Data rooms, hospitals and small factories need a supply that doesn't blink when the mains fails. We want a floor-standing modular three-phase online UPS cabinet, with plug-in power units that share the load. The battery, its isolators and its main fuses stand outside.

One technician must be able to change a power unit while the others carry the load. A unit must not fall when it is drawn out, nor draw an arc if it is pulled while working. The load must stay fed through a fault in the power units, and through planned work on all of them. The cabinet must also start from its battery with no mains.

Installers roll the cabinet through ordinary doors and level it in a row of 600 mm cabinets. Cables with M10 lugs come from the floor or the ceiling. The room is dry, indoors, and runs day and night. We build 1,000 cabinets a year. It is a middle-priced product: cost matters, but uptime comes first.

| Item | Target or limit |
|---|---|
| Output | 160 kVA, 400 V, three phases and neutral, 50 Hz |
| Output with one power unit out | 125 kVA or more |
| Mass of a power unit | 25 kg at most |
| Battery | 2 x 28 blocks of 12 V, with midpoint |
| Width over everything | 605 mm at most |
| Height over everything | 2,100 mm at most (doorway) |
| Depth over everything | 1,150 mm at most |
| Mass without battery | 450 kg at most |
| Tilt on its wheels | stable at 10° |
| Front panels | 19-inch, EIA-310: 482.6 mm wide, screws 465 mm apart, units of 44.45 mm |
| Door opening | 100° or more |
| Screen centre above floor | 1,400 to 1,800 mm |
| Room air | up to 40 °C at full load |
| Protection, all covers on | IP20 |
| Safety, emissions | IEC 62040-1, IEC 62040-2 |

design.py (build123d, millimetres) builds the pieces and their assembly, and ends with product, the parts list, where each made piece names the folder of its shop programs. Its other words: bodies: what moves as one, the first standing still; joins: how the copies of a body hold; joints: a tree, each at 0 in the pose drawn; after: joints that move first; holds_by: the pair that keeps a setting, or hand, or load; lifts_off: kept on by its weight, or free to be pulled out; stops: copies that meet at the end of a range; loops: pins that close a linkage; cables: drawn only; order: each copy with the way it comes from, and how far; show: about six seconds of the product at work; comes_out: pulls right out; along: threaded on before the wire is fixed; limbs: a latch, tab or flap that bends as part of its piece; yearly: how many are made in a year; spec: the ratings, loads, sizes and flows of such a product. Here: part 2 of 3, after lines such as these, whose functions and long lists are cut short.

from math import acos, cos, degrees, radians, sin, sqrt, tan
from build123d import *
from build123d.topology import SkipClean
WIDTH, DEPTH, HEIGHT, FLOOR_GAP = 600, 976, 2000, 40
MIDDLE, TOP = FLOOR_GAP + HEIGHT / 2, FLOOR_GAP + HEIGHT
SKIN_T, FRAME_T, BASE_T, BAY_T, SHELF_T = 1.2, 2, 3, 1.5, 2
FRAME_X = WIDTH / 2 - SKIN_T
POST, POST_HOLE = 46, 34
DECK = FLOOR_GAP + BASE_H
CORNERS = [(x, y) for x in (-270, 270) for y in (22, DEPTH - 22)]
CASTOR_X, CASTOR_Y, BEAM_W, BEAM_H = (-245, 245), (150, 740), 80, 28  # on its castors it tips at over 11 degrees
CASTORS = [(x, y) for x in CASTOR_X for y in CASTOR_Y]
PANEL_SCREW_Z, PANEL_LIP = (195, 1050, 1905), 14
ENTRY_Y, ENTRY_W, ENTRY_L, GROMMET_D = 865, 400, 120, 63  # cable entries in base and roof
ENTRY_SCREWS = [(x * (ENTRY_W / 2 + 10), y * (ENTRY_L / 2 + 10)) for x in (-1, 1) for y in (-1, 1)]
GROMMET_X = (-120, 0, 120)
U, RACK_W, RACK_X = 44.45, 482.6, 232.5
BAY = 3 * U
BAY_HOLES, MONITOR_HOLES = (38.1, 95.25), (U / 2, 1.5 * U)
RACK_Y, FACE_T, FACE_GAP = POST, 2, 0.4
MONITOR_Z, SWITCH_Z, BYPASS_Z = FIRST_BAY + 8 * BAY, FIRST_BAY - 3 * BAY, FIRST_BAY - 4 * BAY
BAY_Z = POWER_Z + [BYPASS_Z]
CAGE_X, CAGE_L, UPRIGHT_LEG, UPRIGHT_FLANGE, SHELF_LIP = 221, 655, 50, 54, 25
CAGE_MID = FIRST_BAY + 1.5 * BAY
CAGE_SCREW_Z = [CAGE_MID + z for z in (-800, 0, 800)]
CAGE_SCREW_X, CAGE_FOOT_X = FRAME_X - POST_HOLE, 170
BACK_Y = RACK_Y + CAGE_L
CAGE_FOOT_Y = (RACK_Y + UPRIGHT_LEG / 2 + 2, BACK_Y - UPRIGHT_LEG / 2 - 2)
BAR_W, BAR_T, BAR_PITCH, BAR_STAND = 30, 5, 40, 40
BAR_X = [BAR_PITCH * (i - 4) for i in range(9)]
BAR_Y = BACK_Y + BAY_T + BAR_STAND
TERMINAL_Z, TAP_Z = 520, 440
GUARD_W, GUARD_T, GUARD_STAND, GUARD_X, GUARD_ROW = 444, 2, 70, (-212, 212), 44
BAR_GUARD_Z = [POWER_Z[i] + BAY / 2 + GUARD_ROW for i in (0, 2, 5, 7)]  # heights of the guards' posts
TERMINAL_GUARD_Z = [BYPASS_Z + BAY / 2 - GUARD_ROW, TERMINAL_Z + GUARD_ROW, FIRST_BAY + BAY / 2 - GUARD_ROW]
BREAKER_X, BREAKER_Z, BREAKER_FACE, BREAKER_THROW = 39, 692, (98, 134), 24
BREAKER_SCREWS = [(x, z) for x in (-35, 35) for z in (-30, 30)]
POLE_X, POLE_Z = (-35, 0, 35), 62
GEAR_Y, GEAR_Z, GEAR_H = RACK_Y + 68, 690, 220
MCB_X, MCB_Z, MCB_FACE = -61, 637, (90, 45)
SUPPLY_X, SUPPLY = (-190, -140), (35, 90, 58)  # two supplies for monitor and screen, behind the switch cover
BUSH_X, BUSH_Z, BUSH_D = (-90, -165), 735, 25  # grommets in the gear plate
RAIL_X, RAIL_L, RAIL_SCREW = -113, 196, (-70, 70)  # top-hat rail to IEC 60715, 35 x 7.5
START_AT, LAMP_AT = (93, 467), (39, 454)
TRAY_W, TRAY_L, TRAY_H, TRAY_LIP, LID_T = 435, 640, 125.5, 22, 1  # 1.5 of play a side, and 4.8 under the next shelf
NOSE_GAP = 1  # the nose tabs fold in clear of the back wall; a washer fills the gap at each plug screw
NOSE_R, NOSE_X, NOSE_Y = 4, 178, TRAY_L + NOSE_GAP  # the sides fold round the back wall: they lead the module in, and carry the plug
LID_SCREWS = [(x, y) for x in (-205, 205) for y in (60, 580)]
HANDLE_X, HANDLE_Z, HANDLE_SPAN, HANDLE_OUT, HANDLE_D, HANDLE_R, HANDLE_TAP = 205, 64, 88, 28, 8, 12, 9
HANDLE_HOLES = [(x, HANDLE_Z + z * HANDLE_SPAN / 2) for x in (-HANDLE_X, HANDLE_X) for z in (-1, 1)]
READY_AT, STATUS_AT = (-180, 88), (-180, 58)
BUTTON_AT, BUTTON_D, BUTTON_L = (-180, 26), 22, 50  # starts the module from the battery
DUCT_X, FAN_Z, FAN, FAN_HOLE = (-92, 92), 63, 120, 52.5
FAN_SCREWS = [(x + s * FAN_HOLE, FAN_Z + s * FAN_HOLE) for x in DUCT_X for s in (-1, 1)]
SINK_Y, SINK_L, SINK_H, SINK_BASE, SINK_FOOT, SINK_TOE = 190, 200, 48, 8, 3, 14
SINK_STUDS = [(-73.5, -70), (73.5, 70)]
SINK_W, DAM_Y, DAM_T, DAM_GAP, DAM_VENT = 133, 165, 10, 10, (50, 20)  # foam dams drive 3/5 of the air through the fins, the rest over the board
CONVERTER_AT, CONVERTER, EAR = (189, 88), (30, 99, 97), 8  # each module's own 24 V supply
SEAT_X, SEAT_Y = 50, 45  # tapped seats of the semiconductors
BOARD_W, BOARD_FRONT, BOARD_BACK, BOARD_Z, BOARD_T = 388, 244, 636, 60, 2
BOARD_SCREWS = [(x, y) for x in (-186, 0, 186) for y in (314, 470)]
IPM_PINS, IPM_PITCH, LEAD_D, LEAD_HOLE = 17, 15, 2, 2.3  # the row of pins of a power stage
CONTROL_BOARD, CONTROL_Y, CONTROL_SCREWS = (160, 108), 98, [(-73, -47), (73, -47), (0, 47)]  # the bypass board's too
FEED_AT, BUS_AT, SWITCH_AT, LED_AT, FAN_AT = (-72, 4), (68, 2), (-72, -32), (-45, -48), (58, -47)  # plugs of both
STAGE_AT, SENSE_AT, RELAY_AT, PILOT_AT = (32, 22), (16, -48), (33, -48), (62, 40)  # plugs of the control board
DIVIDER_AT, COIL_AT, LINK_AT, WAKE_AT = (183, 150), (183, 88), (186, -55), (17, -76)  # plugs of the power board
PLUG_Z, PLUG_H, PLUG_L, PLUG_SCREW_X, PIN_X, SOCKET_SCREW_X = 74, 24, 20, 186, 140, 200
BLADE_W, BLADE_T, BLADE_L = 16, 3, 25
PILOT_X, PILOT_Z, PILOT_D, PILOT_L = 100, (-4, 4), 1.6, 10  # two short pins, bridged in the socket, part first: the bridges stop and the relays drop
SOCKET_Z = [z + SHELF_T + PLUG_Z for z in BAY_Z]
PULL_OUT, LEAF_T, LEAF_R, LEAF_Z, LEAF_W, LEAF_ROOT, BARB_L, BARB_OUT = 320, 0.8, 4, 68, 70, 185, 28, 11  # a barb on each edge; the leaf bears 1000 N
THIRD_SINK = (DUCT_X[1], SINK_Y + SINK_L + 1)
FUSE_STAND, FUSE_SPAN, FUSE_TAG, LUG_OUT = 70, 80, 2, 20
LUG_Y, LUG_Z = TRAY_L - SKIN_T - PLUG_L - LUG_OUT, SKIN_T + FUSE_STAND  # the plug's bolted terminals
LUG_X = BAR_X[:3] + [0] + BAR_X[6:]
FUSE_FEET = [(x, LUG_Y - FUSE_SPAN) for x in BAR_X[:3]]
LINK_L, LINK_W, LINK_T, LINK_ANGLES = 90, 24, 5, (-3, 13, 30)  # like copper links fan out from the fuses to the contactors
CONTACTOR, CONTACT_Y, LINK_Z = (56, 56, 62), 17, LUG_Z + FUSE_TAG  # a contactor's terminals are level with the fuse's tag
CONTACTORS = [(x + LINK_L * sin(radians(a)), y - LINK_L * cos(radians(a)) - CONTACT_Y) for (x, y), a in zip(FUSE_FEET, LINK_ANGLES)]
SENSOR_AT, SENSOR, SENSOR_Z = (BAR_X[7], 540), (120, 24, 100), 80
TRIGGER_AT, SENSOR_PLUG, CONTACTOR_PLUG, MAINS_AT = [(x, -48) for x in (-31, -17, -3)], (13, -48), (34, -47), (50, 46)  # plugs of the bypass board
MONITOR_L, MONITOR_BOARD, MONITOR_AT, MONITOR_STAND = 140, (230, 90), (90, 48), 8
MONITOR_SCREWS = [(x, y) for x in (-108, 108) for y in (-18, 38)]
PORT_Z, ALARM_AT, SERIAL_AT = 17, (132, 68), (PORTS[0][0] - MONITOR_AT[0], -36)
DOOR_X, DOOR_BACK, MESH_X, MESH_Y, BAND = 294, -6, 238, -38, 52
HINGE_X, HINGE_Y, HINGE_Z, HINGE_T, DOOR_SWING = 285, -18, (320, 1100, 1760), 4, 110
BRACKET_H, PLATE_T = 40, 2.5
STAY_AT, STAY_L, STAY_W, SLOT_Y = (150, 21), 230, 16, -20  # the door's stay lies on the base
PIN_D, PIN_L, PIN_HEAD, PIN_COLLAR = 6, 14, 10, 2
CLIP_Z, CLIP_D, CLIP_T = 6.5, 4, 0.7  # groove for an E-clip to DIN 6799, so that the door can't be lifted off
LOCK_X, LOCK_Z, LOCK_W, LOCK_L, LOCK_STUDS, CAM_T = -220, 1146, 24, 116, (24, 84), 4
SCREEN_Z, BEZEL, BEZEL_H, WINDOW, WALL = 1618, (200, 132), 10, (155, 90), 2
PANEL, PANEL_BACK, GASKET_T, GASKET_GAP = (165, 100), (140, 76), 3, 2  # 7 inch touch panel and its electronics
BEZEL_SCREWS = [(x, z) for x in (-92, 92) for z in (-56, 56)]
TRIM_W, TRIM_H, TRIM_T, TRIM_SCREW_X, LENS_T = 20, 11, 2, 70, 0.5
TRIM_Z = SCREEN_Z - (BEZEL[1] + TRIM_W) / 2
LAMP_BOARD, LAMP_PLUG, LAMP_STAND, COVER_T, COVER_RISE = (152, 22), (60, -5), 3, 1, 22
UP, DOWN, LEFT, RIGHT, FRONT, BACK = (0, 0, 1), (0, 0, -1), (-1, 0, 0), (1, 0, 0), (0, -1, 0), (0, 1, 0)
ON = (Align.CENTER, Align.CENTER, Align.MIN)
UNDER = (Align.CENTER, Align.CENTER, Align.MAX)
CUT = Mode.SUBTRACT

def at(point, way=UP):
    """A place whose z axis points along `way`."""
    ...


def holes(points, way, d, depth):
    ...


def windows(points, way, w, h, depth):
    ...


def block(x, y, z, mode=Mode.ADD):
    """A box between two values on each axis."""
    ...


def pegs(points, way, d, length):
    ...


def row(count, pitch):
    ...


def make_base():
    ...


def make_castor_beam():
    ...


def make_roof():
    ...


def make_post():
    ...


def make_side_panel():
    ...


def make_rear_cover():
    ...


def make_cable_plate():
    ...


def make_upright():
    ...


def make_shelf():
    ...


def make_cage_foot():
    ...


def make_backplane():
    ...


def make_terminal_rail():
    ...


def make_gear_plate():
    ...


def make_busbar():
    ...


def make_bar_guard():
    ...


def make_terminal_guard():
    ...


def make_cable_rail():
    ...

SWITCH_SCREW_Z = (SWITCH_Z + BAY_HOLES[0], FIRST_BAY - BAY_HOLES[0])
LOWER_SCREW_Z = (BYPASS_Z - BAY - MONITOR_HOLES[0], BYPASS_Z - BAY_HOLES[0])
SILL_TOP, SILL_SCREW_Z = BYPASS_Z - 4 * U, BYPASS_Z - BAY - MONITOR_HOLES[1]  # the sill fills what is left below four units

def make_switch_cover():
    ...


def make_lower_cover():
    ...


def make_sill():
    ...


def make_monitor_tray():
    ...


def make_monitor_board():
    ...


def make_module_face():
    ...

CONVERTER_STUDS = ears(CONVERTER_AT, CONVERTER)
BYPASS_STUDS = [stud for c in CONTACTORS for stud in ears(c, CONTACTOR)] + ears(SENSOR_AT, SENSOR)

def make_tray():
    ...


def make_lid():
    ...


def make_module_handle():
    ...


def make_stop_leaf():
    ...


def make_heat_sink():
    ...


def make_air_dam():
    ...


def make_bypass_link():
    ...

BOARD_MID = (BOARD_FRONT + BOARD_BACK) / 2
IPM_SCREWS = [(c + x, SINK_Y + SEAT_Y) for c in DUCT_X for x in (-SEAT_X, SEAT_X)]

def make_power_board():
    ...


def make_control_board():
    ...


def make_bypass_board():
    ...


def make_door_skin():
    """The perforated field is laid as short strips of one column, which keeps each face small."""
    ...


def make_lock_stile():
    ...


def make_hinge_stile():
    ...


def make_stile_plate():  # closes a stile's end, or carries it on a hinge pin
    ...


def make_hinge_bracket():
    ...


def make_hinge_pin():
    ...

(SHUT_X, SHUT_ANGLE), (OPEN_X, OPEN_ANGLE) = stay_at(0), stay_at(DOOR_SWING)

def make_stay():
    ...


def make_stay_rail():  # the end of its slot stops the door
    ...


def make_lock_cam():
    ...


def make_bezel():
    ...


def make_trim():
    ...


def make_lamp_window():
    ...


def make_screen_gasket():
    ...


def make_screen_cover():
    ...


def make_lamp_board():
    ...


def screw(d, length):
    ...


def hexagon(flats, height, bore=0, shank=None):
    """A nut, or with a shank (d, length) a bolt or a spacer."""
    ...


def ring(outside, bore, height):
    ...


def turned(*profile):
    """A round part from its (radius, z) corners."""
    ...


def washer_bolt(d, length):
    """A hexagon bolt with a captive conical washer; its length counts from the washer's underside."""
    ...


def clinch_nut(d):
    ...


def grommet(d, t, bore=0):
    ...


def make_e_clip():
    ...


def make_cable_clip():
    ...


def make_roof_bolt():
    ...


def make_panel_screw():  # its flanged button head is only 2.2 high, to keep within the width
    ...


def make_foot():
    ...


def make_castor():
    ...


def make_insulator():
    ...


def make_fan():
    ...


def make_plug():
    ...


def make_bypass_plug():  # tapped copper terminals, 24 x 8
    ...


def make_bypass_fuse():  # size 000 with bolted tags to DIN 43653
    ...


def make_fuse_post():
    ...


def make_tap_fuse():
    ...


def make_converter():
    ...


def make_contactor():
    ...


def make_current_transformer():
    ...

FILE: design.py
def make_socket():
    nose = TRAY_L + 4 - CAGE_L - BAY_T
    with BuildPart() as p:
        block((-180, 180), (nose, BAR_STAND), (-PLUG_H / 2, PLUG_H / 2))
        block((-SOCKET_SCREW_X - 8, SOCKET_SCREW_X + 8), (0, 3), (-PLUG_H / 2 - 4, PLUG_H / 2 + 4))
        windows([(x, nose, 0) for x in BAR_X], BACK, BLADE_W + 3, BLADE_T, BLADE_L)
        holes([(x, nose, 0) for x in (-PIN_X, PIN_X)], BACK, 6.4, BLADE_L + 8)
        holes([(PILOT_X, nose, z) for z in PILOT_Z], BACK, PILOT_D, PILOT_L)
        holes([(x, 0, 0) for x in (-SOCKET_SCREW_X, SOCKET_SCREW_X)], BACK, 5.5, 3)
        holes([(x, BAR_STAND, 0) for x in BAR_X], FRONT, 6, 12)
    return p.part

def semiconductor(w, height):
    """A potted power device on a base plate, with two screw ears."""
    with BuildPart() as p:
        Box(2 * SEAT_X + 14, w, 4, align=ON)
        Box(2 * SEAT_X - 12, w, height, align=ON)
        holes([(x, 0, 0) for x in (-SEAT_X, SEAT_X)], UP, 5.5, 4)
    return p.part


def make_power_stage():
    with BuildPart() as p:
        add(semiconductor(2 * IPM_PINS + 4, 8))
        for d, top in ((4, BOARD_Z), (LEAD_D, BOARD_Z + BOARD_T + 1.5)):
            pegs([(x, IPM_PINS, 0) for x in row(6, IPM_PITCH)], UP, d, top - SKIN_T - SINK_H)
        block((-13, 13), (-17, -8), (8, 17))  # the socket for its ribbon cable
    return p.part


def make_thyristors():
    with BuildPart() as p:
        add(semiconductor(50, 30))
        pegs([(x, 0, 30) for x in (-20, 20)], UP, 12, 6)
    return p.part


def snap_in(d, rim, proud, length):
    """A round panel part with a barb behind a 2 mm face."""
    r = d / 2
    return turned((r - 1, -length), (r, -length + 1), (r, -5), (r + 0.5, -FACE_T), (r, -FACE_T), (r, 0), (rim / 2, 0), (rim / 2 - 0.5, 2), (r - 1, 2), (r - 2, proud))


def make_alarm_terminal():
    with BuildPart() as p:
        block((-29, 29), (-8, 8), (0, 8))
        block((-27, 27), (-6, 6), (-12, 0))
        block((-27.6, 27.6), (-3, 3), (-4, -FACE_T))
        windows([(x, 0, 8) for x in row(10, 5.08)], DOWN, 3, 4, 4)
    return p.part


def make_start_switch():
    with BuildPart() as p:
        with BuildSketch():
            RectangleRounded(64, 64, 4)
        extrude(amount=5)
        pegs([(0, 0, -40)], UP, 20, 40)
        pegs([(0, 0, 5)], UP, 36, 6)
        block((-5, 5), (-20, 20), (11, 24))
    return p.part


def make_breaker():
    with BuildPart() as p:
        Box(105, 161, 66, align=ON)
        Box(*BREAKER_FACE, 72, align=ON)
        windows([(0, 0, 72)], DOWN, 30.4, 14 + BREAKER_THROW, 14)
        windows([(0, 0, 64)], DOWN, 36.4, 14 + BREAKER_THROW, 6)
        holes([(x, y, 0) for x, y in BREAKER_SCREWS], UP, 4.5, 20)
        holes([(x, y, 72) for x, y in BREAKER_SCREWS], DOWN, 9, 52)
        pegs([(x, y, 0) for x in POLE_X for y in (-POLE_Z, POLE_Z)], DOWN, 14, 40)  # rear terminals
    return p.part


def make_breaker_toggle():
    with BuildPart() as p:
        block((-15, 15), (-7, 7), (58.1, 92))
        block((-18, 18), (-7, 7), (58.1, 63.9))
    return p.part


def make_din_rail():
    with BuildPart() as p:
        with BuildSketch(Plane.YZ):
            half = [(12.5, 1), (12.5, 7.5), (17.5, 7.5), (17.5, 6.5), (13.5, 6.5), (13.5, 0)]
            Polygon(*half, *[(-y, z) for y, z in half[::-1]], align=None)
        extrude(amount=RAIL_L / 2, both=True)
        holes([(x, 0, 0) for x in RAIL_SCREW], UP, 5.2, 1)
    return p.part


def rail_device(w, h, depth):
    with BuildPart() as p:
        block((-w / 2, w / 2), (-h / 2, h / 2), (3, depth))
        block((-w / 2, w / 2), (-17.5, 17.5), (6.5, 7.5), CUT)
        block((-w / 2, w / 2), (-16.8, 16.8), (3, 6.5), CUT)
    return p.part


def make_small_breakers():
    w, h = MCB_FACE
    with BuildPart() as p:
        add(rail_device(w, 82, 52))
        block((-w / 2, w / 2), (-h / 2, h / 2), (52, 74))
        with Locations(*[(x, 12, 74) for x in row(5, w / 5)]):
            Box(14, 7, 8, align=ON)
    return p.part


def make_lock_body():
    with BuildPart() as p:
        with BuildSketch():
            with Locations((0, (LOCK_W - LOCK_L) / 2)):
                SlotOverall(LOCK_L, LOCK_W, rotation=90)
        extrude(amount=5)
        fillet(p.edges().group_by(Axis.Z)[-1], 2)
        pegs([(0, 0, 0)], DOWN, 16, -MESH_Y - 1)
        pegs([(0, -y, 0) for y in LOCK_STUDS], DOWN, 5, 10)
        holes([(0, 0, 5)], DOWN, 10.1, 60)
    return p.part


def make_lock_handle():
    seat = MESH_Y - FRAME_T
    with BuildPart() as p:
        with BuildSketch(Plane.XY.offset(5.1)):
            with Locations((0, -43)):
                SlotOverall(104, 18, rotation=90)
        extrude(amount=8)
        fillet(p.edges().group_by(Axis.Z)[-1], 4)
        pegs([(0, -78, 6)], UP, 15, 9)  # the key cylinder
        windows([(0, -78, 15)], DOWN, 1.6, 8, 3)
        pegs([(0, 0, 6)], DOWN, 10, 6 - seat)
        pegs([(0, 0, seat)], UP, 14, FRAME_T + 0.9)
        block((-4, 4), (-4, 4), (seat - CAM_T + 0.2, seat))
        holes([(0, 0, seat - CAM_T)], UP, 6, 12)
    return p.part


def make_touch_panel():
    with BuildPart() as p:
        block((-PANEL[0] / 2, PANEL[0] / 2), (-PANEL[1] / 2, PANEL[1] / 2), (GASKET_GAP, BEZEL_H - WALL))
        with Locations((0, 0, GASKET_GAP)):
            Box(*PANEL_BACK, 14, align=UNDER)
    return p.part


# Places
MODULES = [Pos(0, RACK_Y, z + SHELF_T) for z in BAY_Z]  # the last is the static bypass
POWER, BYPASS = MODULES[:-1], MODULES[-1]
MONITOR = Pos(0, RACK_Y, MONITOR_Z + SHELF_T)
SINK_TOP = SKIN_T + SINK_H
SINKS = [m * Pos(x, SINK_Y) for m in MODULES for x in DUCT_X] + [BYPASS * Pos(THIRD_SINK)]
THYRISTORS = [(DUCT_X[0], SINK_Y + SEAT_Y), (THIRD_SINK[0], THIRD_SINK[1] - SEAT_Y), (DUCT_X[1], SINK_Y + SEAT_Y)]  # one on each sink, two lugs and 50 of cable or more from its contactor
BYPASS_LINKS = [BYPASS * Pos(x, y, LINK_Z) * Rot(0, 0, a - 90) for (x, y), a in zip(FUSE_FEET, LINK_ANGLES)]
LINKS = [(x, BREAKER_Z + POLE_Z) for x in BAR_X[:3]] + [(x, BREAKER_Z - POLE_Z) for x in BAR_X[6:]] + [(0, TAP_Z)]  # to the maintenance breaker; N to the small ones
TAPS = [(BAR_X[0], BREAKER_Z - POLE_Z, 1), (BAR_X[8], BREAKER_Z + POLE_Z, -1)]  # L1 and W, fused at the bar, for the control supplies
NEUTRALS = [(0, BREAKER_Z + z) for z in (-POLE_Z, POLE_Z)]  # the load's neutral and the battery's midpoint have terminals of their own
GUARD_FEET = [(x, z) for z in BAR_GUARD_Z + TERMINAL_GUARD_Z for x in GUARD_X]
GUARD_TOPS = [(x, BACK_Y + BAY_T + GUARD_STAND * (2 if z in TERMINAL_GUARD_Z else 1), z) for x, z in GUARD_FEET]
TIE_SCREWS = [(x, z) for x in (-CAGE_SCREW_X, CAGE_SCREW_X) for z in CAGE_SCREW_Z]
FACE_SCREWS = [(x, RACK_Y - FACE_T, z + h) for z in BAY_Z for x in (-RACK_X, RACK_X) for h in BAY_HOLES]
COVER_SCREW_Z = [SILL_SCREW_Z, *LOWER_SCREW_Z, *SWITCH_SCREW_Z, *[MONITOR_Z + h for h in MONITOR_HOLES]]
RACK_NUTS = [(x, RACK_Y + FRAME_T, z) for x in (-RACK_X, RACK_X) for z in COVER_SCREW_Z + [z + h for z in BAY_Z for h in BAY_HOLES]]
ENTRIES = [Pos(0, ENTRY_Y, z) for z in (DECK, TOP)]
SKIN_BACK, GEAR_BACK = MESH_Y + SKIN_T, GEAR_Y + BAY_T
RAIL = at((RAIL_X, GEAR_Y, MCB_Z), FRONT)

# Earth studs, in pairs for a strap, and a last one for the control supplies
EARTH = [("Side panel-1", (-FRAME_X, 880, 180), RIGHT), ("Base-1", (-255, 905, DECK), UP), ("Side panel-2", (FRAME_X, 880, 180), LEFT), ("Base-1", (255, 850, DECK), UP),
         ("Rear cover-1", (200, DEPTH, 160), FRONT), ("Base-1", (255, 890, DECK), UP), ("Door skin-1", (170, SKIN_BACK, TOP - 30), BACK), ("Post-3", (FRAME_X - FRAME_T, POST / 2, 1870), LEFT),
         ("Cable plate-1", (185, ENTRY_Y, DECK + FRAME_T), UP), ("Base-1", (255, 810, DECK), UP), ("Cable plate-2", (180, ENTRY_Y, TOP), DOWN), ("Roof-1", (255, ENTRY_Y, TOP - FRAME_T), DOWN),
         ("Gear plate-1", (-50, GEAR_BACK, BUSH_Z), BACK)]
# Modules are earthed by the guide pins of their plugs; the rack covers by their screws, on seats kept free of paint
# Main earth studs: a strap to the cage, and the earth cores of the mains and load cables
MAIN_EARTH = [("Cage foot-2", (-110, CAGE_FOOT_Y[1], DECK + BAY_T)), *[("Base-1", (-255, y, DECK)) for y in (785, 825, 865)]]
# Clips of the wiring up the left upright, and from the door to the roof
CLIPS = [*[("Upright-1", (-CAGE_X - FRAME_T, RACK_Y + 28, z), LEFT) for z in (640, 1250, 1850)],
         ("Door skin-1", (MESH_X - SKIN_T, -19, SCREEN_Z + 110), LEFT), ("Roof-1", (215, 45, TOP - FRAME_T), DOWN)]

if __name__ == "__main__":
    m4, m4_long, m4_breaker, m5, m5_long, m6 = screw(4, 8), screw(4, 10), screw(4, 25), screw(5, 10), screw(5, 12), screw(6, 12)

    bezel_screw, trim_screw, fan_screw = screw(2.9, 9.5), screw(2.9, 13), screw(5.5, 13)
    nut4, nut5, nut6, nut8 = hexagon(7, 3.2, 4), hexagon(8, 4.7, 5), hexagon(10, 5.2, 6), hexagon(13, 6.8, 8)
    nut10, nut12, foot_nut, roof_nut = hexagon(16, 8.4, 10), hexagon(18, 10.8, 12), hexagon(24, 13, 16), hexagon(19, 10, 12)
    bolt6, bolt8, bolt10, clinch4, clinch6 = washer_bolt(6, 14.5), washer_bolt(8, 14), washer_bolt(10, 22.5), clinch_nut(4), clinch_nut(6)
    stud4, standoff, short_standoff = ring(4, 0, 10), ring(7.1, 4, BOARD_Z), ring(7.1, 4, MONITOR_STAND)
    earth_stud, main_stud = turned((9, 0), (9, 2), (3, 2), (3, 14)), turned((12, 0), (12, 2), (5, 2), (5, 22))
    blind, bush, clip = grommet(GROMMET_D, FRAME_T), grommet(BUSH_D, BAY_T, 19), make_cable_clip()
    beam, dam, supply, converter, tie_rail = make_castor_beam(), make_air_dam(), rail_device(*SUPPLY), make_converter(), make_cable_rail()
    fuse, fuse_post, contactor, tap_fuse, e_clip = make_bypass_fuse(), make_fuse_post(), make_contactor(), make_tap_fuse(), make_e_clip()
    stud6, neutral_stud = ring(6, 0, 12), turned((8, -3), (8, 0), (5.52, 0), (5.52, BAR_T - 1), (5, BAR_T - 1), (5, 30))
    post, panel, plate, foot, castor, roof_bolt = make_post(), make_side_panel(), make_cable_plate(), make_foot(), make_castor(), make_roof_bolt()
    panel_screw = make_panel_screw()
    upright, shelf, cage_foot, backplane, socket = make_upright(), make_shelf(), make_cage_foot(), make_backplane(), make_socket()
    bar, insulator, guard_post = make_busbar(), make_insulator(), hexagon(8, GUARD_STAND, 4, (4, 6))
    tray, lid, face, handle, leaf, fan = make_tray(), make_lid(), make_module_face(), make_module_handle(), make_stop_leaf(), make_fan()
    sink, stage, thyristors, board, plug = make_heat_sink(), make_power_stage(), make_thyristors(), make_power_board(), make_plug()
    control, ready, lamp = make_control_board(), snap_in(20, 24, 5, 22), snap_in(8, 11, 4, 16)
    button, link, link_bolt, washer5 = snap_in(BUTTON_D, 28, 5, BUTTON_L), make_bypass_link(), washer_bolt(8, 18), ring(10, 5.3, NOSE_GAP)
    bracket, pin, stile_plate = make_hinge_bracket(), make_hinge_pin(), make_stile_plate()
    jam_nut, washer12, buffer, spacer = hexagon(24, 8, 16), ring(24, 13, 2.5), turned((5, DOOR_BACK - 0.5), (6, 0)), ring(6, 3.2, LAMP_STAND)
    assembly = Compound(children=[
        Pos(0, 0, DECK) * make_base(),  # Base-1
        Pos(0, 0, TOP) * make_roof(),  # Roof-1
        *[Pos(s * FRAME_X, y) * Rot(0, 0, 90 + 90 * s) * post for s in (-1, 1) for y in (POST / 2, DEPTH - POST / 2)],  # Post
        *[Pos(0, y, DECK - BASE_T) * beam for y in CASTOR_Y],  # Castor beam
        *[at((x, y, DECK - BASE_T), DOWN) * foot_nut for x, y in CORNERS],  # Foot nut
        *[at((x, y, TOP - FRAME_T), DOWN) * roof_nut for x, y in CORNERS],  # Roof nut
        *[Pos(x, y) * foot for x, y in CORNERS],  # Foot
        *[Pos(x, y, DECK) * jam_nut for x, y in CORNERS],  # Foot lock nut
        *[Pos(x, y, TOP) * washer12 for x, y in CORNERS],  # Roof washer
        *[Pos(x, y, TOP + 2.5) * roof_bolt for x, y in CORNERS],  # Roof bolt
        *[Pos(x, y, DECK - 2 * BASE_T) * Rot(0, 0, 90 * x / abs(x)) * castor for x, y in CASTORS],  # Castor
        *[Pos(x, y, DECK) * nut12 for x, y in CASTORS],  # Castor nut
        *[e * plate for e in ENTRIES],  # Cable plate
        *[e * Pos(x, 0) * blind for e in ENTRIES for x in GROMMET_X],  # Grommet
        *[e * Pos(x, y, FRAME_T) * m4 for e in ENTRIES for x, y in ENTRY_SCREWS],  # Plate screw
        *[Pos(s * WIDTH / 2, DEPTH / 2) * Rot(0, 0, 90 + 90 * s) * panel for s in (-1, 1)],  # Side panel
        *[at((s * WIDTH / 2, y, z), (s, 0, 0)) * panel_screw for s in (-1, 1) for y in (POST / 2, DEPTH - POST / 2) for z in PANEL_SCREW_Z],  # Panel screw
        Pos(0, DEPTH) * make_rear_cover(),  # Rear cover-1
        *[at((x, DEPTH + SKIN_T, z), BACK) * m5 for x in (-CAGE_SCREW_X, CAGE_SCREW_X) for z in CAGE_SCREW_Z],  # Rear screw
        *[at(p, way) * earth_stud for _, p, way in EARTH],  # Earth stud
        *[at(p, way) * Pos(0, 0, 2) * nut6 for _, p, way in EARTH],  # Earth nut
        *[at(p) * main_stud for _, p in MAIN_EARTH],  # Main earth stud
        *[at(p) * Pos(0, 0, 2) * nut10 for _, p in MAIN_EARTH],  # Main earth nut
        *[at(p, way) * clip for _, p, way in CLIPS],  # Cable clip
        *[Pos(s * CAGE_X, y, CAGE_MID) * Rot(a, 90 - 90 * s, 0) * upright for y, a in ((RACK_Y, 0), (BACK_Y, 180)) for s in (-1, 1)],  # Upright
        *[at(p, BACK) * clinch6 for p in RACK_NUTS],  # Rack nut
        *[Pos(0, RACK_Y, z) * shelf for z in BAY_Z + [SWITCH_Z, MONITOR_Z]],  # Shelf
        *[Pos(0, y, DECK) * cage_foot for y in CAGE_FOOT_Y],  # Cage foot
        *[Pos(0, BACK_Y, z + BAY / 2) * backplane for z in BAY_Z],  # Backplane
        Pos(0, BACK_Y, TERMINAL_Z) * make_terminal_rail(),  # Terminal rail-1
        Pos(0, GEAR_Y) * make_gear_plate(),  # Gear plate-1
        *[at((x, RACK_Y + FRAME_T, z), BACK) * m5 for x in (-CAGE_SCREW_X, CAGE_SCREW_X) for z in CAGE_SCREW_Z],  # Cage screw
        *[Pos(x, y, DECK + BAY_T) * m5 for x in (-CAGE_FOOT_X, CAGE_FOOT_X) for y in CAGE_FOOT_Y],  # Cage screw
        *[m * Pos(0, CAGE_L + BAY_T, PLUG_Z) * socket for m in MODULES],  # Bay socket
        *[m * at((x, CAGE_L + BAY_T + 3, PLUG_Z), BACK) * m4 for m in MODULES for x in (-SOCKET_SCREW_X, SOCKET_SCREW_X)],  # Socket screw
        *[at((x, BACK_Y + BAY_T, TERMINAL_Z), BACK) * insulator for x in BAR_X],  # Insulator
        *[at((x, BACK_Y, TERMINAL_Z), FRONT) * nut8 for x in BAR_X],  # Insulator nut
        *[Pos(x, BAR_Y) * bar for x in BAR_X],  # Busbar
        *[at((x, BAR_Y + BAR_T, z), BACK) * bolt6 for z in SOCKET_Z for x in BAR_X],  # Bar screw
        *[at((x, BAR_Y + BAR_T, TERMINAL_Z), BACK) * bolt10 for x in BAR_X],  # Terminal bolt
        *[at((x, BAR_Y, z), FRONT) * bolt10 for x, z in LINKS],  # Link bolt
        *[at((x, BAR_Y, z), FRONT) * Rot(0, 0, 90 - 90 * s) * tap_fuse for x, z, s in TAPS],  # Tap fuse
        *[at((x, BAR_Y - FUSE_TAG, z), FRONT) * bolt10 for x, z, _ in TAPS],  # Link bolt
        *[at((x, BAR_Y, z), BACK) * neutral_stud for x, z in NEUTRALS],  # Neutral stud
        *[at((x, BAR_Y + BAR_T, z), BACK) * nut10 for x, z, *_ in LINKS + TAPS + NEUTRALS],  # Link nut
        *[at((x, BACK_Y + BAY_T, z), BACK) * guard_post for x, z in GUARD_FEET],  # Guard post
        *[at((x, BACK_Y + BAY_T + GUARD_STAND, z), BACK) * guard_post for z in TERMINAL_GUARD_Z for x in GUARD_X],  # Guard post
        at((0, GUARD_TOPS[0][1] + GUARD_T, 0), FRONT) * make_bar_guard(),  # Bar guard-1
        at((0, GUARD_TOPS[-1][1] + GUARD_T, 0), FRONT) * make_terminal_guard(),  # Terminal guard-1
        *[at((x, y + GUARD_T, z), BACK) * m4 for x, y, z in GUARD_TOPS],  # Guard screw
        *[Pos(0, BACK_Y, z) * tie_rail for z in CAGE_SCREW_Z],  # Cable rail
        *[at((x, BACK_Y + BASE_T, z), BACK) * m6 for x, z in TIE_SCREWS],  # Cable rail screw
        *[at((x, BACK_Y - FRAME_T, z), FRONT) * nut6 for x, z in TIE_SCREWS],  # Cable rail nut
        at((BREAKER_X, GEAR_Y, BREAKER_Z), FRONT) * make_breaker(),  # Maintenance breaker-1
        at((BREAKER_X, GEAR_Y, BREAKER_Z - BREAKER_THROW / 2), FRONT) * make_breaker_toggle(),  # Breaker toggle-1
        *[at((BREAKER_X + x, GEAR_Y - 20, BREAKER_Z + z), FRONT) * m4_breaker for x, z in BREAKER_SCREWS],  # Breaker screw
        RAIL * make_din_rail(),  # DIN rail-1
        *[RAIL * Pos(x, 0, 1) * m4 for x in RAIL_SCREW],  # Rail screw
        *[at((x, GEAR_Y, BUSH_Z), BACK) * bush for x in BUSH_X],  # Wire grommet
        at((MCB_X, GEAR_Y, MCB_Z), FRONT) * make_small_breakers(),  # Auxiliary breakers-1
        *[at((x, GEAR_Y, MCB_Z), FRONT) * supply for x in SUPPLY_X],  # Control supply
        Pos(0, RACK_Y) * make_switch_cover(),  # Switch cover-1
        at((START_AT[0], RACK_Y - FACE_T, START_AT[1]), FRONT) * make_start_switch(),  # Start switch-1
        at((START_AT[0], RACK_Y, START_AT[1]), BACK) * hexagon(30, 10, 20),  # Switch nut-1
        Pos(0, RACK_Y) * make_lower_cover(),  # Lower cover-1
        Pos(0, RACK_Y) * make_sill(),  # Sill-1
        MONITOR * make_monitor_tray(),  # Monitor tray-1
        *[MONITOR * Pos(MONITOR_AT) * Pos(x, y) * short_standoff for x, y in MONITOR_SCREWS],  # Monitor standoff
        MONITOR * Pos(*MONITOR_AT, MONITOR_STAND) * make_monitor_board(),  # Monitor board-1
        *[MONITOR * Pos(MONITOR_AT) * Pos(x, y, MONITOR_STAND + BOARD_T) * m4 for x, y in MONITOR_SCREWS],  # Monitor screw
        MONITOR * at((ALARM_AT[0], -FACE_T, ALARM_AT[1]), FRONT) * make_alarm_terminal(),  # Alarm terminal-1
        *[at((x, RACK_Y - FACE_T, z), FRONT) * m6 for z in COVER_SCREW_Z for x in (-RACK_X, RACK_X)],  # Cover screw
        *[m * tray for m in MODULES],  # Tray
        *[m * at((x, y, TRAY_H - SKIN_T), DOWN) * clinch4 for m in MODULES for x, y in LID_SCREWS],  # Lid nut
        *[s * Pos(x, y) * stud4 for s in SINKS for x, y in SINK_STUDS],  # Sink stud
        *[s * Pos(0, 0, SKIN_T) * sink for s in SINKS],  # Heat sink
        *[s * Pos(x, y, SKIN_T + SINK_FOOT) * nut4 for s in SINKS for x, y in SINK_STUDS],  # Sink nut
        *[m * Pos(0, DAM_Y, SKIN_T) * Rot(0, 0, a) * dam for m in MODULES for a in (180, 0)],  # Air dam
        *[m * Pos(x, y) * stud4 for m in MODULES for x, y in CONVERTER_STUDS + BYPASS_STUDS * (m is BYPASS)],  # Floor stud
        *[m * Pos(x, y, SKIN_T + 3) * nut4 for m in MODULES for x, y in CONVERTER_STUDS + BYPASS_STUDS * (m is BYPASS)],  # Floor nut
        *[m * Pos(*CONVERTER_AT, SKIN_T) * converter for m in MODULES],  # Module supply
        *[m * at((-TRAY_W / 2, LEAF_ROOT, LEAF_Z), RIGHT) * stud4 for m in MODULES],  # Leaf stud
        *[m * Pos(SKIN_T - TRAY_W / 2, 0, LEAF_Z) * leaf for m in MODULES],  # Stop leaf
        *[m * at((SKIN_T + LEAF_T - TRAY_W / 2, LEAF_ROOT, LEAF_Z), RIGHT) * nut4 for m in MODULES],  # Leaf nut
        *[m * Pos(x, SINK_Y + SEAT_Y, SINK_TOP) * stage for m in POWER for x in DUCT_X],  # Power stage
        *[m * Pos(x, y, SINK_TOP + 4) * m5_long for m in POWER for x, y in IPM_SCREWS],  # Stage screw
        *[BYPASS * Pos(x, y, SINK_TOP) * thyristors for x, y in THYRISTORS],  # Thyristor switch
        *[BYPASS * Pos(c + x, y, SINK_TOP + 4) * m5_long for c, y in THYRISTORS for x in (-SEAT_X, SEAT_X)],  # Thyristor screw
        *[BYPASS * Pos(x, y, SKIN_T) * contactor for x, y in CONTACTORS],  # Backfeed contactor
        BYPASS * Pos(*SENSOR_AT, SKIN_T) * make_current_transformer(),  # Current transformer-1
        *[BYPASS * Pos(x, y) * stud6 for x, y in FUSE_FEET],  # Fuse stud
        *[BYPASS * Pos(x, y, SKIN_T) * fuse_post for x, y in FUSE_FEET],  # Fuse post
        *[BYPASS * Pos(x, y + FUSE_SPAN / 2, LUG_Z) * fuse for x, y in FUSE_FEET],  # Bypass fuse
        *[place * link for place in BYPASS_LINKS],  # Bypass link
        *[place * Pos(x, 0, LINK_T) * link_bolt for place in BYPASS_LINKS for x in (0, LINK_L)],  # Bypass link bolt
        *[BYPASS * Pos(x, y - CONTACT_Y, LINK_Z) * bolt8 for x, y in CONTACTORS],  # Lug bolt
        *[BYPASS * Pos(x, LUG_Y, LINK_Z) * bolt8 for x in LUG_X[:3]],  # Lug bolt
        *[BYPASS * Pos(x, LUG_Y, LUG_Z) * bolt8 for x in LUG_X[3:]],  # Lug bolt
        *[m * Pos(x, y) * standoff for m in POWER for x, y in BOARD_SCREWS],  # Board standoff
        *[m * Pos(0, BOARD_MID, BOARD_Z) * board for m in POWER],  # Power board

        *[m * Pos(x, y, BOARD_Z + BOARD_T) * m4 for m in POWER for x, y in BOARD_SCREWS],  # Board screw
        *[m * Pos(x, CONTROL_Y + y) * standoff for m in MODULES for x, y in CONTROL_SCREWS],  # Control standoff
        *[m * Pos(0, CONTROL_Y, BOARD_Z) * control for m in POWER],  # Control board
        BYPASS * Pos(0, CONTROL_Y, BOARD_Z) * make_bypass_board(),  # Bypass board-1

        *[m * Pos(x, CONTROL_Y + y, BOARD_Z + BOARD_T) * m4 for m in MODULES for x, y in CONTROL_SCREWS],  # Control screw
        *[m * Pos(0, TRAY_L - SKIN_T, PLUG_Z) * plug for m in POWER],  # Module plug
        BYPASS * Pos(0, TRAY_L - SKIN_T, PLUG_Z) * make_bypass_plug(),  # Bypass plug-1
        *[m * at((x, TRAY_L, PLUG_Z), BACK) * washer5 for m in MODULES for x in (-PLUG_SCREW_X, PLUG_SCREW_X)],  # Plug washer
        *[m * at((x, NOSE_Y + SKIN_T, PLUG_Z), BACK) * m4_long for m in MODULES for x in (-PLUG_SCREW_X, PLUG_SCREW_X)],  # Plug screw
        *[m * face for m in MODULES],  # Module face
        *[m * at((x, 0, FAN_Z), BACK) * fan for m in MODULES for x in DUCT_X],  # Fan
        *[m * at((x, -FACE_T, z), FRONT) * fan_screw for m in MODULES for x, z in FAN_SCREWS],  # Fan screw
        *[m * at((READY_AT[0], -FACE_T, READY_AT[1]), FRONT) * ready for m in MODULES],  # Ready switch
        *[m * at((BUTTON_AT[0], -FACE_T, BUTTON_AT[1]), FRONT) * button for m in POWER],  # Battery start button
        BYPASS * at((BUTTON_AT[0], -FACE_T, BUTTON_AT[1]), FRONT) * snap_in(BUTTON_D, 26, 2.5, 8),  # Blanking cap-1
        *[m * at((STATUS_AT[0], -FACE_T, STATUS_AT[1]), FRONT) * lamp for m in MODULES],  # Status lamp
        at((LAMP_AT[0], RACK_Y - FACE_T, LAMP_AT[1]), FRONT) * lamp,  # Status lamp
        *[m * Plane((x, -FACE_T, HANDLE_Z), UP, RIGHT).location * handle for m in MODULES for x in (-HANDLE_X, HANDLE_X)],  # Module handle
        *[m * at((x, SKIN_T, z), BACK) * m5 for m in MODULES for x, z in HANDLE_HOLES],  # Handle screw
        *[m * Pos(0, 0, TRAY_H + LID_T) * lid for m in MODULES],  # Lid
        *[m * Pos(x, y, TRAY_H + LID_T) * m4 for m in MODULES for x, y in LID_SCREWS],  # Lid screw
        *[at(p, FRONT) * m6 for p in FACE_SCREWS],  # Face screw
        *[Pos(HINGE_X, 0, z) * bracket for z in HINGE_Z],  # Hinge bracket
        *[Pos(HINGE_X, HINGE_Y, z) * pin for z in HINGE_Z],  # Hinge pin
        Pos(*STAY_AT, DECK) * pin,  # Hinge pin
        at((SHUT_X, SLOT_Y, DECK + PIN_COLLAR), DOWN) * pin,  # Hinge pin
        *[Pos(HINGE_X, HINGE_Y, z + CLIP_Z) * e_clip for z in HINGE_Z],  # Hinge clip
        Pos(*STAY_AT, DECK + PIN_COLLAR) * Rot(0, 0, SHUT_ANGLE) * make_stay(),  # Stay-1
        Pos(0, 0, DECK) * make_stay_rail(),  # Stay rail-1
        *[at((-MESH_X, 0, z), BACK) * buffer for z in (FLOOR_GAP + 18, TOP - 25)],  # Door buffer
        Pos(0, MESH_Y) * make_door_skin(),  # Door skin-1
        Pos(0, 0, MIDDLE) * Rot(0, 180, 0) * make_lock_stile(),  # Lock stile-1
        Pos(0, 0, MIDDLE) * make_hinge_stile(),  # Hinge stile-1
        *[Pos(0, 0, z) * stile_plate for z in [z + PIN_COLLAR for z in HINGE_Z] + [FLOOR_GAP, TOP - PLATE_T]],  # Stile plate
        *[Pos(0, 0, z) * Rot(0, 180, 0) * stile_plate for z in (FLOOR_GAP + PLATE_T, TOP)],  # Stile plate
        at((LOCK_X, MESH_Y, LOCK_Z), FRONT) * make_lock_body(),  # Lock body-1
        at((LOCK_X, MESH_Y, LOCK_Z), FRONT) * make_lock_handle(),  # Lock handle-1
        *[at((LOCK_X, SKIN_BACK, LOCK_Z - z), BACK) * nut5 for z in LOCK_STUDS],  # Lock nut
        Pos(LOCK_X, FRAME_T, LOCK_Z) * make_lock_cam(),  # Lock cam-1
        at((LOCK_X, FRAME_T + CAM_T, LOCK_Z), BACK) * washer_bolt(6, 10.5),  # Cam screw-1
        at((0, MESH_Y, SCREEN_Z), FRONT) * make_bezel(),  # Bezel-1
        at((0, MESH_Y, SCREEN_Z), FRONT) * make_touch_panel(),  # Touch panel-1
        at((0, MESH_Y, SCREEN_Z), FRONT) * make_screen_gasket(),  # Screen gasket-1
        at((0, MESH_Y, TRIM_Z), FRONT) * make_trim(),  # Trim-1
        at((0, MESH_Y - TRIM_H + LENS_T, TRIM_Z), FRONT) * make_lamp_window(),  # Lamp window-1
        *[at((x, SKIN_BACK, TRIM_Z), BACK) * spacer for x in (-TRIM_SCREW_X, TRIM_SCREW_X)],  # Lamp spacer
        at((0, SKIN_BACK + LAMP_STAND + BOARD_T, TRIM_Z), FRONT) * make_lamp_board(),  # Lamp board-1
        *[at((x, SKIN_BACK + LAMP_STAND + BOARD_T, TRIM_Z), BACK) * trim_screw for x in (-TRIM_SCREW_X, TRIM_SCREW_X)],  # Trim screw
        Pos(0, SKIN_BACK, SCREEN_Z) * make_screen_cover(),  # Screen cover-1
        *[at((x, SKIN_BACK + COVER_T, SCREEN_Z + z), BACK) * bezel_screw for x, z in BEZEL_SCREWS],  # Bezel screw
    ])


def copies(name, count, first=1):
    return [f"{name}-{first + i}" for i in range(count)]


def put(names, way=UP, travel=40):
    return {"put": [names] if isinstance(names, str) else names, "from": way, "travel": travel}


def made(name, material, finish, **more):
    return name, {"folder": name.lower().replace(" ", "_"), "material": material, "finish": finish, **more}


def unit(name, what, finish, material, grams, *threads):
    return name, {"bought": what, "finish": finish, "material": material, "grams": grams, "threads": list(threads)}


def thread(male, d, start, end):
    return {"male": male, "d": d, "pitch": {4: 0.7, 5: 0.8, 6: 1, 8: 1.25, 10: 1.5, 12: 1.75, 16: 2, 20: 2.5}[d], "from": start, "to": end}


def cable(d, colours, *stops, body="frame"):
    """Cores side by side, one for each colour, through stops of (point, direction) or (point, direction, body)."""
    return [{"d": d, "finish": f"{colour} rubber", "through": [[on[0] if on else body, [x + k * (d + 0.4), y, z], way] for (x, y, z), way, *on in stops]}
            for k, colour in enumerate(colours.split())]


# Cables are drawn without their lugs and plugs
TWIN, POWER_D, EARTH_CORE = (1.6, "red black"), 16, "#9ab830"  # power cables are 70 mm2
CROSSING_Z = (85, 76, 58)  # the cables from the contactors cross one under another
DOOR_LOOP = 90  # the earth strap and the display's cables lie in a loop inside the door, which pays out as it opens

# Copies of each piece in every module, in a power module only, and in the static bypass only
EACH = {"Tray": 1, "Sink stud": 4, "Heat sink": 2, "Sink nut": 4, "Air dam": 2, "Leaf stud": 1, "Stop leaf": 1, "Leaf nut": 1, "Plug washer": 2, "Plug screw": 2,
        "Module face": 1, "Fan": 2, "Fan screw": 4, "Ready switch": 1, "Status lamp": 1, "Module handle": 2, "Handle screw": 4, "Lid": 1, "Lid nut": 4, "Lid screw": 4,
        "Module supply": 1, "Floor stud": 2, "Floor nut": 2, "Control standoff": 3, "Control screw": 3}
EACH_POWER = {"Power stage": 2, "Stage screw": 4, "Board standoff": 6, "Power board": 1, "Board screw": 6, "Module plug": 1, "Control board": 1, "Battery start button": 1}
EACH_BYPASS = {"Thyristor switch": 3, "Thyristor screw": 6, "Heat sink": 3, "Sink stud": 6, "Sink nut": 6, "Floor stud": 10, "Floor nut": 10, "Bypass plug": 1, "Bypass board": 1,
               "Backfeed contactor": 3, "Current transformer": 1, "Fuse stud": 3, "Fuse post": 3, "Bypass fuse": 3, "Bypass link": 3, "Bypass link bolt": 6, "Lug bolt": 10, "Blanking cap": 1}
SWAPPED = 3
SWAP_SCREWS = copies("Face screw", 4, 4 * SWAPPED + 1)


def module_copies(i):
    if i == len(POWER):
        return {n: copies(n, k, EACH.get(n, 0) * i + 1) for n, k in (EACH | EACH_BYPASS).items()}
    return {n: copies(n, k, k * i + 1) for n, k in (EACH | EACH_POWER).items()}


def floor_studs(c):
    return [s for n in ("Sink stud", "Floor stud", "Fuse stud", "Control standoff", "Board standoff") for s in c.get(n, [])]


def snap_ins(c):
    return [s for n in ("Ready switch", "Status lamp", "Battery start button", "Blanking cap") for s in c.get(n, [])]


def module_joins(i):
    c = module_copies(i)
    joins = [[s, *c["Tray"], "press"] for s in c["Lid nut"] + c["Leaf stud"] + floor_studs(c)]
    joins += [[s, *c["Module face"], "snap"] for s in snap_ins(c)]
    joins += [[d, s, "glue"] for d, s in zip(c["Air dam"], c["Heat sink"])]
    return joins + [[s, b, "solder"] for b in c.get("Power board", []) for s in c["Power stage"] + c["Module plug"]]


def module_steps(i):
    c = module_copies(i)
    steps = [put(c["Tray"]), *[{"put": c["Lid nut"][k:k + 2], "path": [[0, 0, -10], [x, 0, 0], [0, 0, 40]]} for k, x in ((0, 30), (2, -30))],
             put(floor_studs(c), DOWN, 70), put(c["Leaf stud"], LEFT), {"put": c["Stop leaf"], "path": [[13, 0, 0], [0, -110, 0], [30, 0, 0], [0, 0, 140]]},
             put(c["Leaf nut"], RIGHT), put(c["Heat sink"], UP, 140), put(c["Sink nut"], UP, 140),
             *[{"put": [dam], "path": [[0, -90, 0], [x, 0, 0], [0, 0, 140]]} for dam, x in zip(c["Air dam"], (25, -25))]]
    slide_in = [[0, 0, 5], [0, -40, 0], [0, 0, 90]]
    if "Power board" in c:
        steps += [{"group": f"board {i + 1}", "steps": [put(c["Power board"]), put(c["Power stage"], DOWN), put(c["Module plug"])]},
                  {"put": [f"@board {i + 1}"], "path": slide_in}, put(c["Stage screw"], UP, 90), put(c["Board screw"], UP, 90)]
    else:
        steps += [put(c["Thyristor switch"], UP, 90), put(c["Thyristor screw"], UP, 90), {"put": c["Bypass plug"], "path": slide_in},
                  put(c["Backfeed contactor"] + c["Current transformer"] + c["Fuse post"], UP, 140)]
    steps += [put(c["Plug washer"], UP, 70), put(c["Plug screw"], BACK), put(c["Module face"], FRONT),
              put(c["Module handle"], FRONT), *[{"put": c["Handle screw"][k:k + 2], "path": [[0, 40, 0], [x, 0, 0], [0, 0, 140]]} for k, x in ((0, 30), (2, -30))],
              {"put": c["Module supply"], "path": [[0, 0, 12], [-12, 0, 0], [0, 0, 140]]}, put(c["Floor nut"], UP, 140), put(c["Fan"], UP, 140), put(c["Fan screw"], FRONT),
              *[put(c[n], UP, 90) for n in ("Bypass fuse", "Bypass link", "Bypass link bolt", "Lug bolt") if n in c],
              put(snap_ins(c), FRONT, 60), put(c.get("Control board") or c["Bypass board"], UP, 90), put(c["Control screw"], UP, 90), put(c["Lid"]), put(c["Lid screw"])]
    return [{"group": f"module {i + 1}", "steps": steps}, put(f"@module {i + 1}", FRONT, 720)]


def module_wires(i):
    def lead(d, colours, *stops):
        return cable(d, colours, *[((x, RACK_Y + y, BAY_Z[i] + SHELF_T + z), way) for (x, y, z), way in stops], body="module" if i == SWAPPED else "frame")

    def control(place, side=1):
        return (side * place[0], CONTROL_Y + place[1], BOARD_Z + BOARD_T), DOWN

    def vent(side, dx):
        return (side * (DUCT_X[1] + dx), DAM_Y, TRAY_H - 12), FRONT

    def board(place, side=1):
        return (side * place[0], BOARD_MID + place[1], BOARD_Z + BOARD_T), UP

    def converter(dy, way):
        return (CONVERTER_AT[0] - CONVERTER[0] / 2, CONVERTER_AT[1] + dy, 85), way

    plug_y, high = TRAY_L - SKIN_T - PLUG_L, BOARD_Z + 30
    wires = lead(*TWIN, ((READY_AT[0], 20, READY_AT[1]), BACK), ((-150, 62, high), RIGHT), control(SWITCH_AT))
    wires += lead(*TWIN, ((STATUS_AT[0], 14, STATUS_AT[1]), BACK), ((-150, 52, high - 10), RIGHT), control(LED_AT))
    wires += lead(TWIN[0], TWIN[1] if i < len(POWER) else "black", converter(-10, LEFT), ((0, CONTROL_Y, high + 5), LEFT), control(FEED_AT))
    wires += lead(4, "blue", ((PIN_X, plug_y, PLUG_Z + 10), (0, -1, 1)), *[((192, y, high + 18), FRONT) for y in (530, 260)], vent(1, 5), control(BUS_AT))  # CAN
    for s, x in zip((-1, 1), DUCT_X):
        wires += lead(3, "black", ((x, 38, FAN_Z + 59), BACK), control(FAN_AT, s))  # four cores
    if i < len(POWER):
        wires += lead(2.5, "red blue", board(LINK_AT), ((180, 260, high), FRONT), vent(1, 16), converter(35, RIGHT))
        wires += lead(4, "orange", ((PILOT_X, plug_y, PLUG_Z), FRONT), ((170, plug_y - 12, high), RIGHT), *[((198, y, high + 22), FRONT) for y in (530, 260)],
                      vent(1, 11), control(PILOT_AT))  # four cores: the pilot pins, and 24 V for the monitor
        for s, x in zip((-1, 1), DUCT_X):
            wires += lead(2.5, "red red" if s < 0 else "blue blue", board(WAKE_AT, s), ((s * WAKE_AT[0], BOARD_MID + WAKE_AT[1], TRAY_H - 16), UP),
                          *[((s * WAKE_AT[0], y, TRAY_H - 4), FRONT) for y in (352, 272)], vent(-1, 14 - 4 * s),  # over the link's cans; double-insulated, 1000 V
                          ((-170, 110, high), FRONT), ((BUTTON_AT[0], BUTTON_L - FACE_T, BUTTON_AT[1] + 5 * s), FRONT))
            wires += lead(5, "grey", ((x, SINK_Y + SEAT_Y - 12, SINK_TOP + 17), UP), vent(s, -18), control(STAGE_AT, s))
            for start, plug, dx in ((DIVIDER_AT, SENSE_AT, -10), (COIL_AT, RELAY_AT, -3)):
                wires += lead(3, "white", board(start, s), *[((s * 190, y, high + dx), FRONT) for y in (BOARD_MID, 260)], vent(s, dx), control(plug, s))
        return wires
    for k, ((x, y), (a, b), load) in enumerate(zip(THYRISTORS, CONTACTORS, BAR_X[6:])):
        side, bolts, posts, dx = x // abs(x), LINK_Z + 7, SINK_TOP + 36, 7.6 * (k - 1.5)
        wires += lead(POWER_D, "black", ((a, b - CONTACT_Y, bolts), (x - a, y - b, 0)), (((2 * a + x - 20) / 3, (2 * (b - CONTACT_Y) + y) / 3, CROSSING_Z[k]), (x - a, y - b, 0)),
                      ((x - 20, y, posts), (x - a, y - b, -20)))
        wires += lead(POWER_D, "black", ((x + 20, y, posts), (0, 1, 0.4)), *[((load, SENSOR_AT[1] + dy, SKIN_T + SENSOR_Z), BACK) for dy in (-25, 20)], ((load, LUG_Y, LUG_Z + 7), BACK))
        wires += lead(3, "grey", ((x, y - 25, SINK_TOP + 24), FRONT), vent(side, 4 * k - 20), control(TRIGGER_AT[k]))  # trigger and thermistor
        wires += lead(*TWIN, ((a, b - CONTACTOR[1] / 2, 50), FRONT), ((-150, 300, high + 4 * k), FRONT), vent(-1, 4 * k - 12), control(CONTACTOR_PLUG))
        # Sense and supply leads are double-insulated and short-circuit-proof, to IEC 61439-1
        wires += lead(2.5, "brown", ((a, b + CONTACT_Y, bolts + LINK_T), UP), ((a, 330, high + 24), FRONT), vent(-1, 5 + 3 * k), control((dx - MAINS_AT[0], MAINS_AT[1])))
        wires += lead(2.5, "brown", ((x + 20, y, posts), UP), vent(side, 15 + 2 * k), control((dx + MAINS_AT[0], MAINS_AT[1])))
    neutral = ((0, LUG_Y, LUG_Z + 7), FRONT), ((0, 300, high - 20), FRONT)
    for s in (-1, 1):
        wires += lead(2.5, "blue", *neutral, vent(s, 22), control((s * MAINS_AT[0] + 11.4, MAINS_AT[1])))
    wires += lead(2.5, "blue", *neutral, vent(1, 12), converter(35, RIGHT))
    wires += lead(2.5, "brown", ((*FUSE_FEET[2], LINK_Z + LINK_T + 7), (1, -1, 0.3)), ((0, 440, high + 24), FRONT), vent(1, 9), converter(28, RIGHT))
    for dx, end in ((-8, control(FEED_AT)), (0, converter(-10, RIGHT))):  # the board's 24 V runs through the pilot pins: thyristors and contactors drop when they part
        wires += lead(TWIN[0], "red", ((PILOT_X + dx / 4, plug_y, PLUG_Z + 10), (0, -1, 1)), *[((200 + dx / 4, y, high + 22), FRONT) for y in (530, 260)], vent(1, dx), end)
    return wires + lead(3, "white", ((SENSOR_AT[0] + 55, SENSOR_AT[1] - SENSOR[1] / 2, 40), FRONT), ((186, 260, high), FRONT), vent(1, -4), control(SENSOR_PLUG))
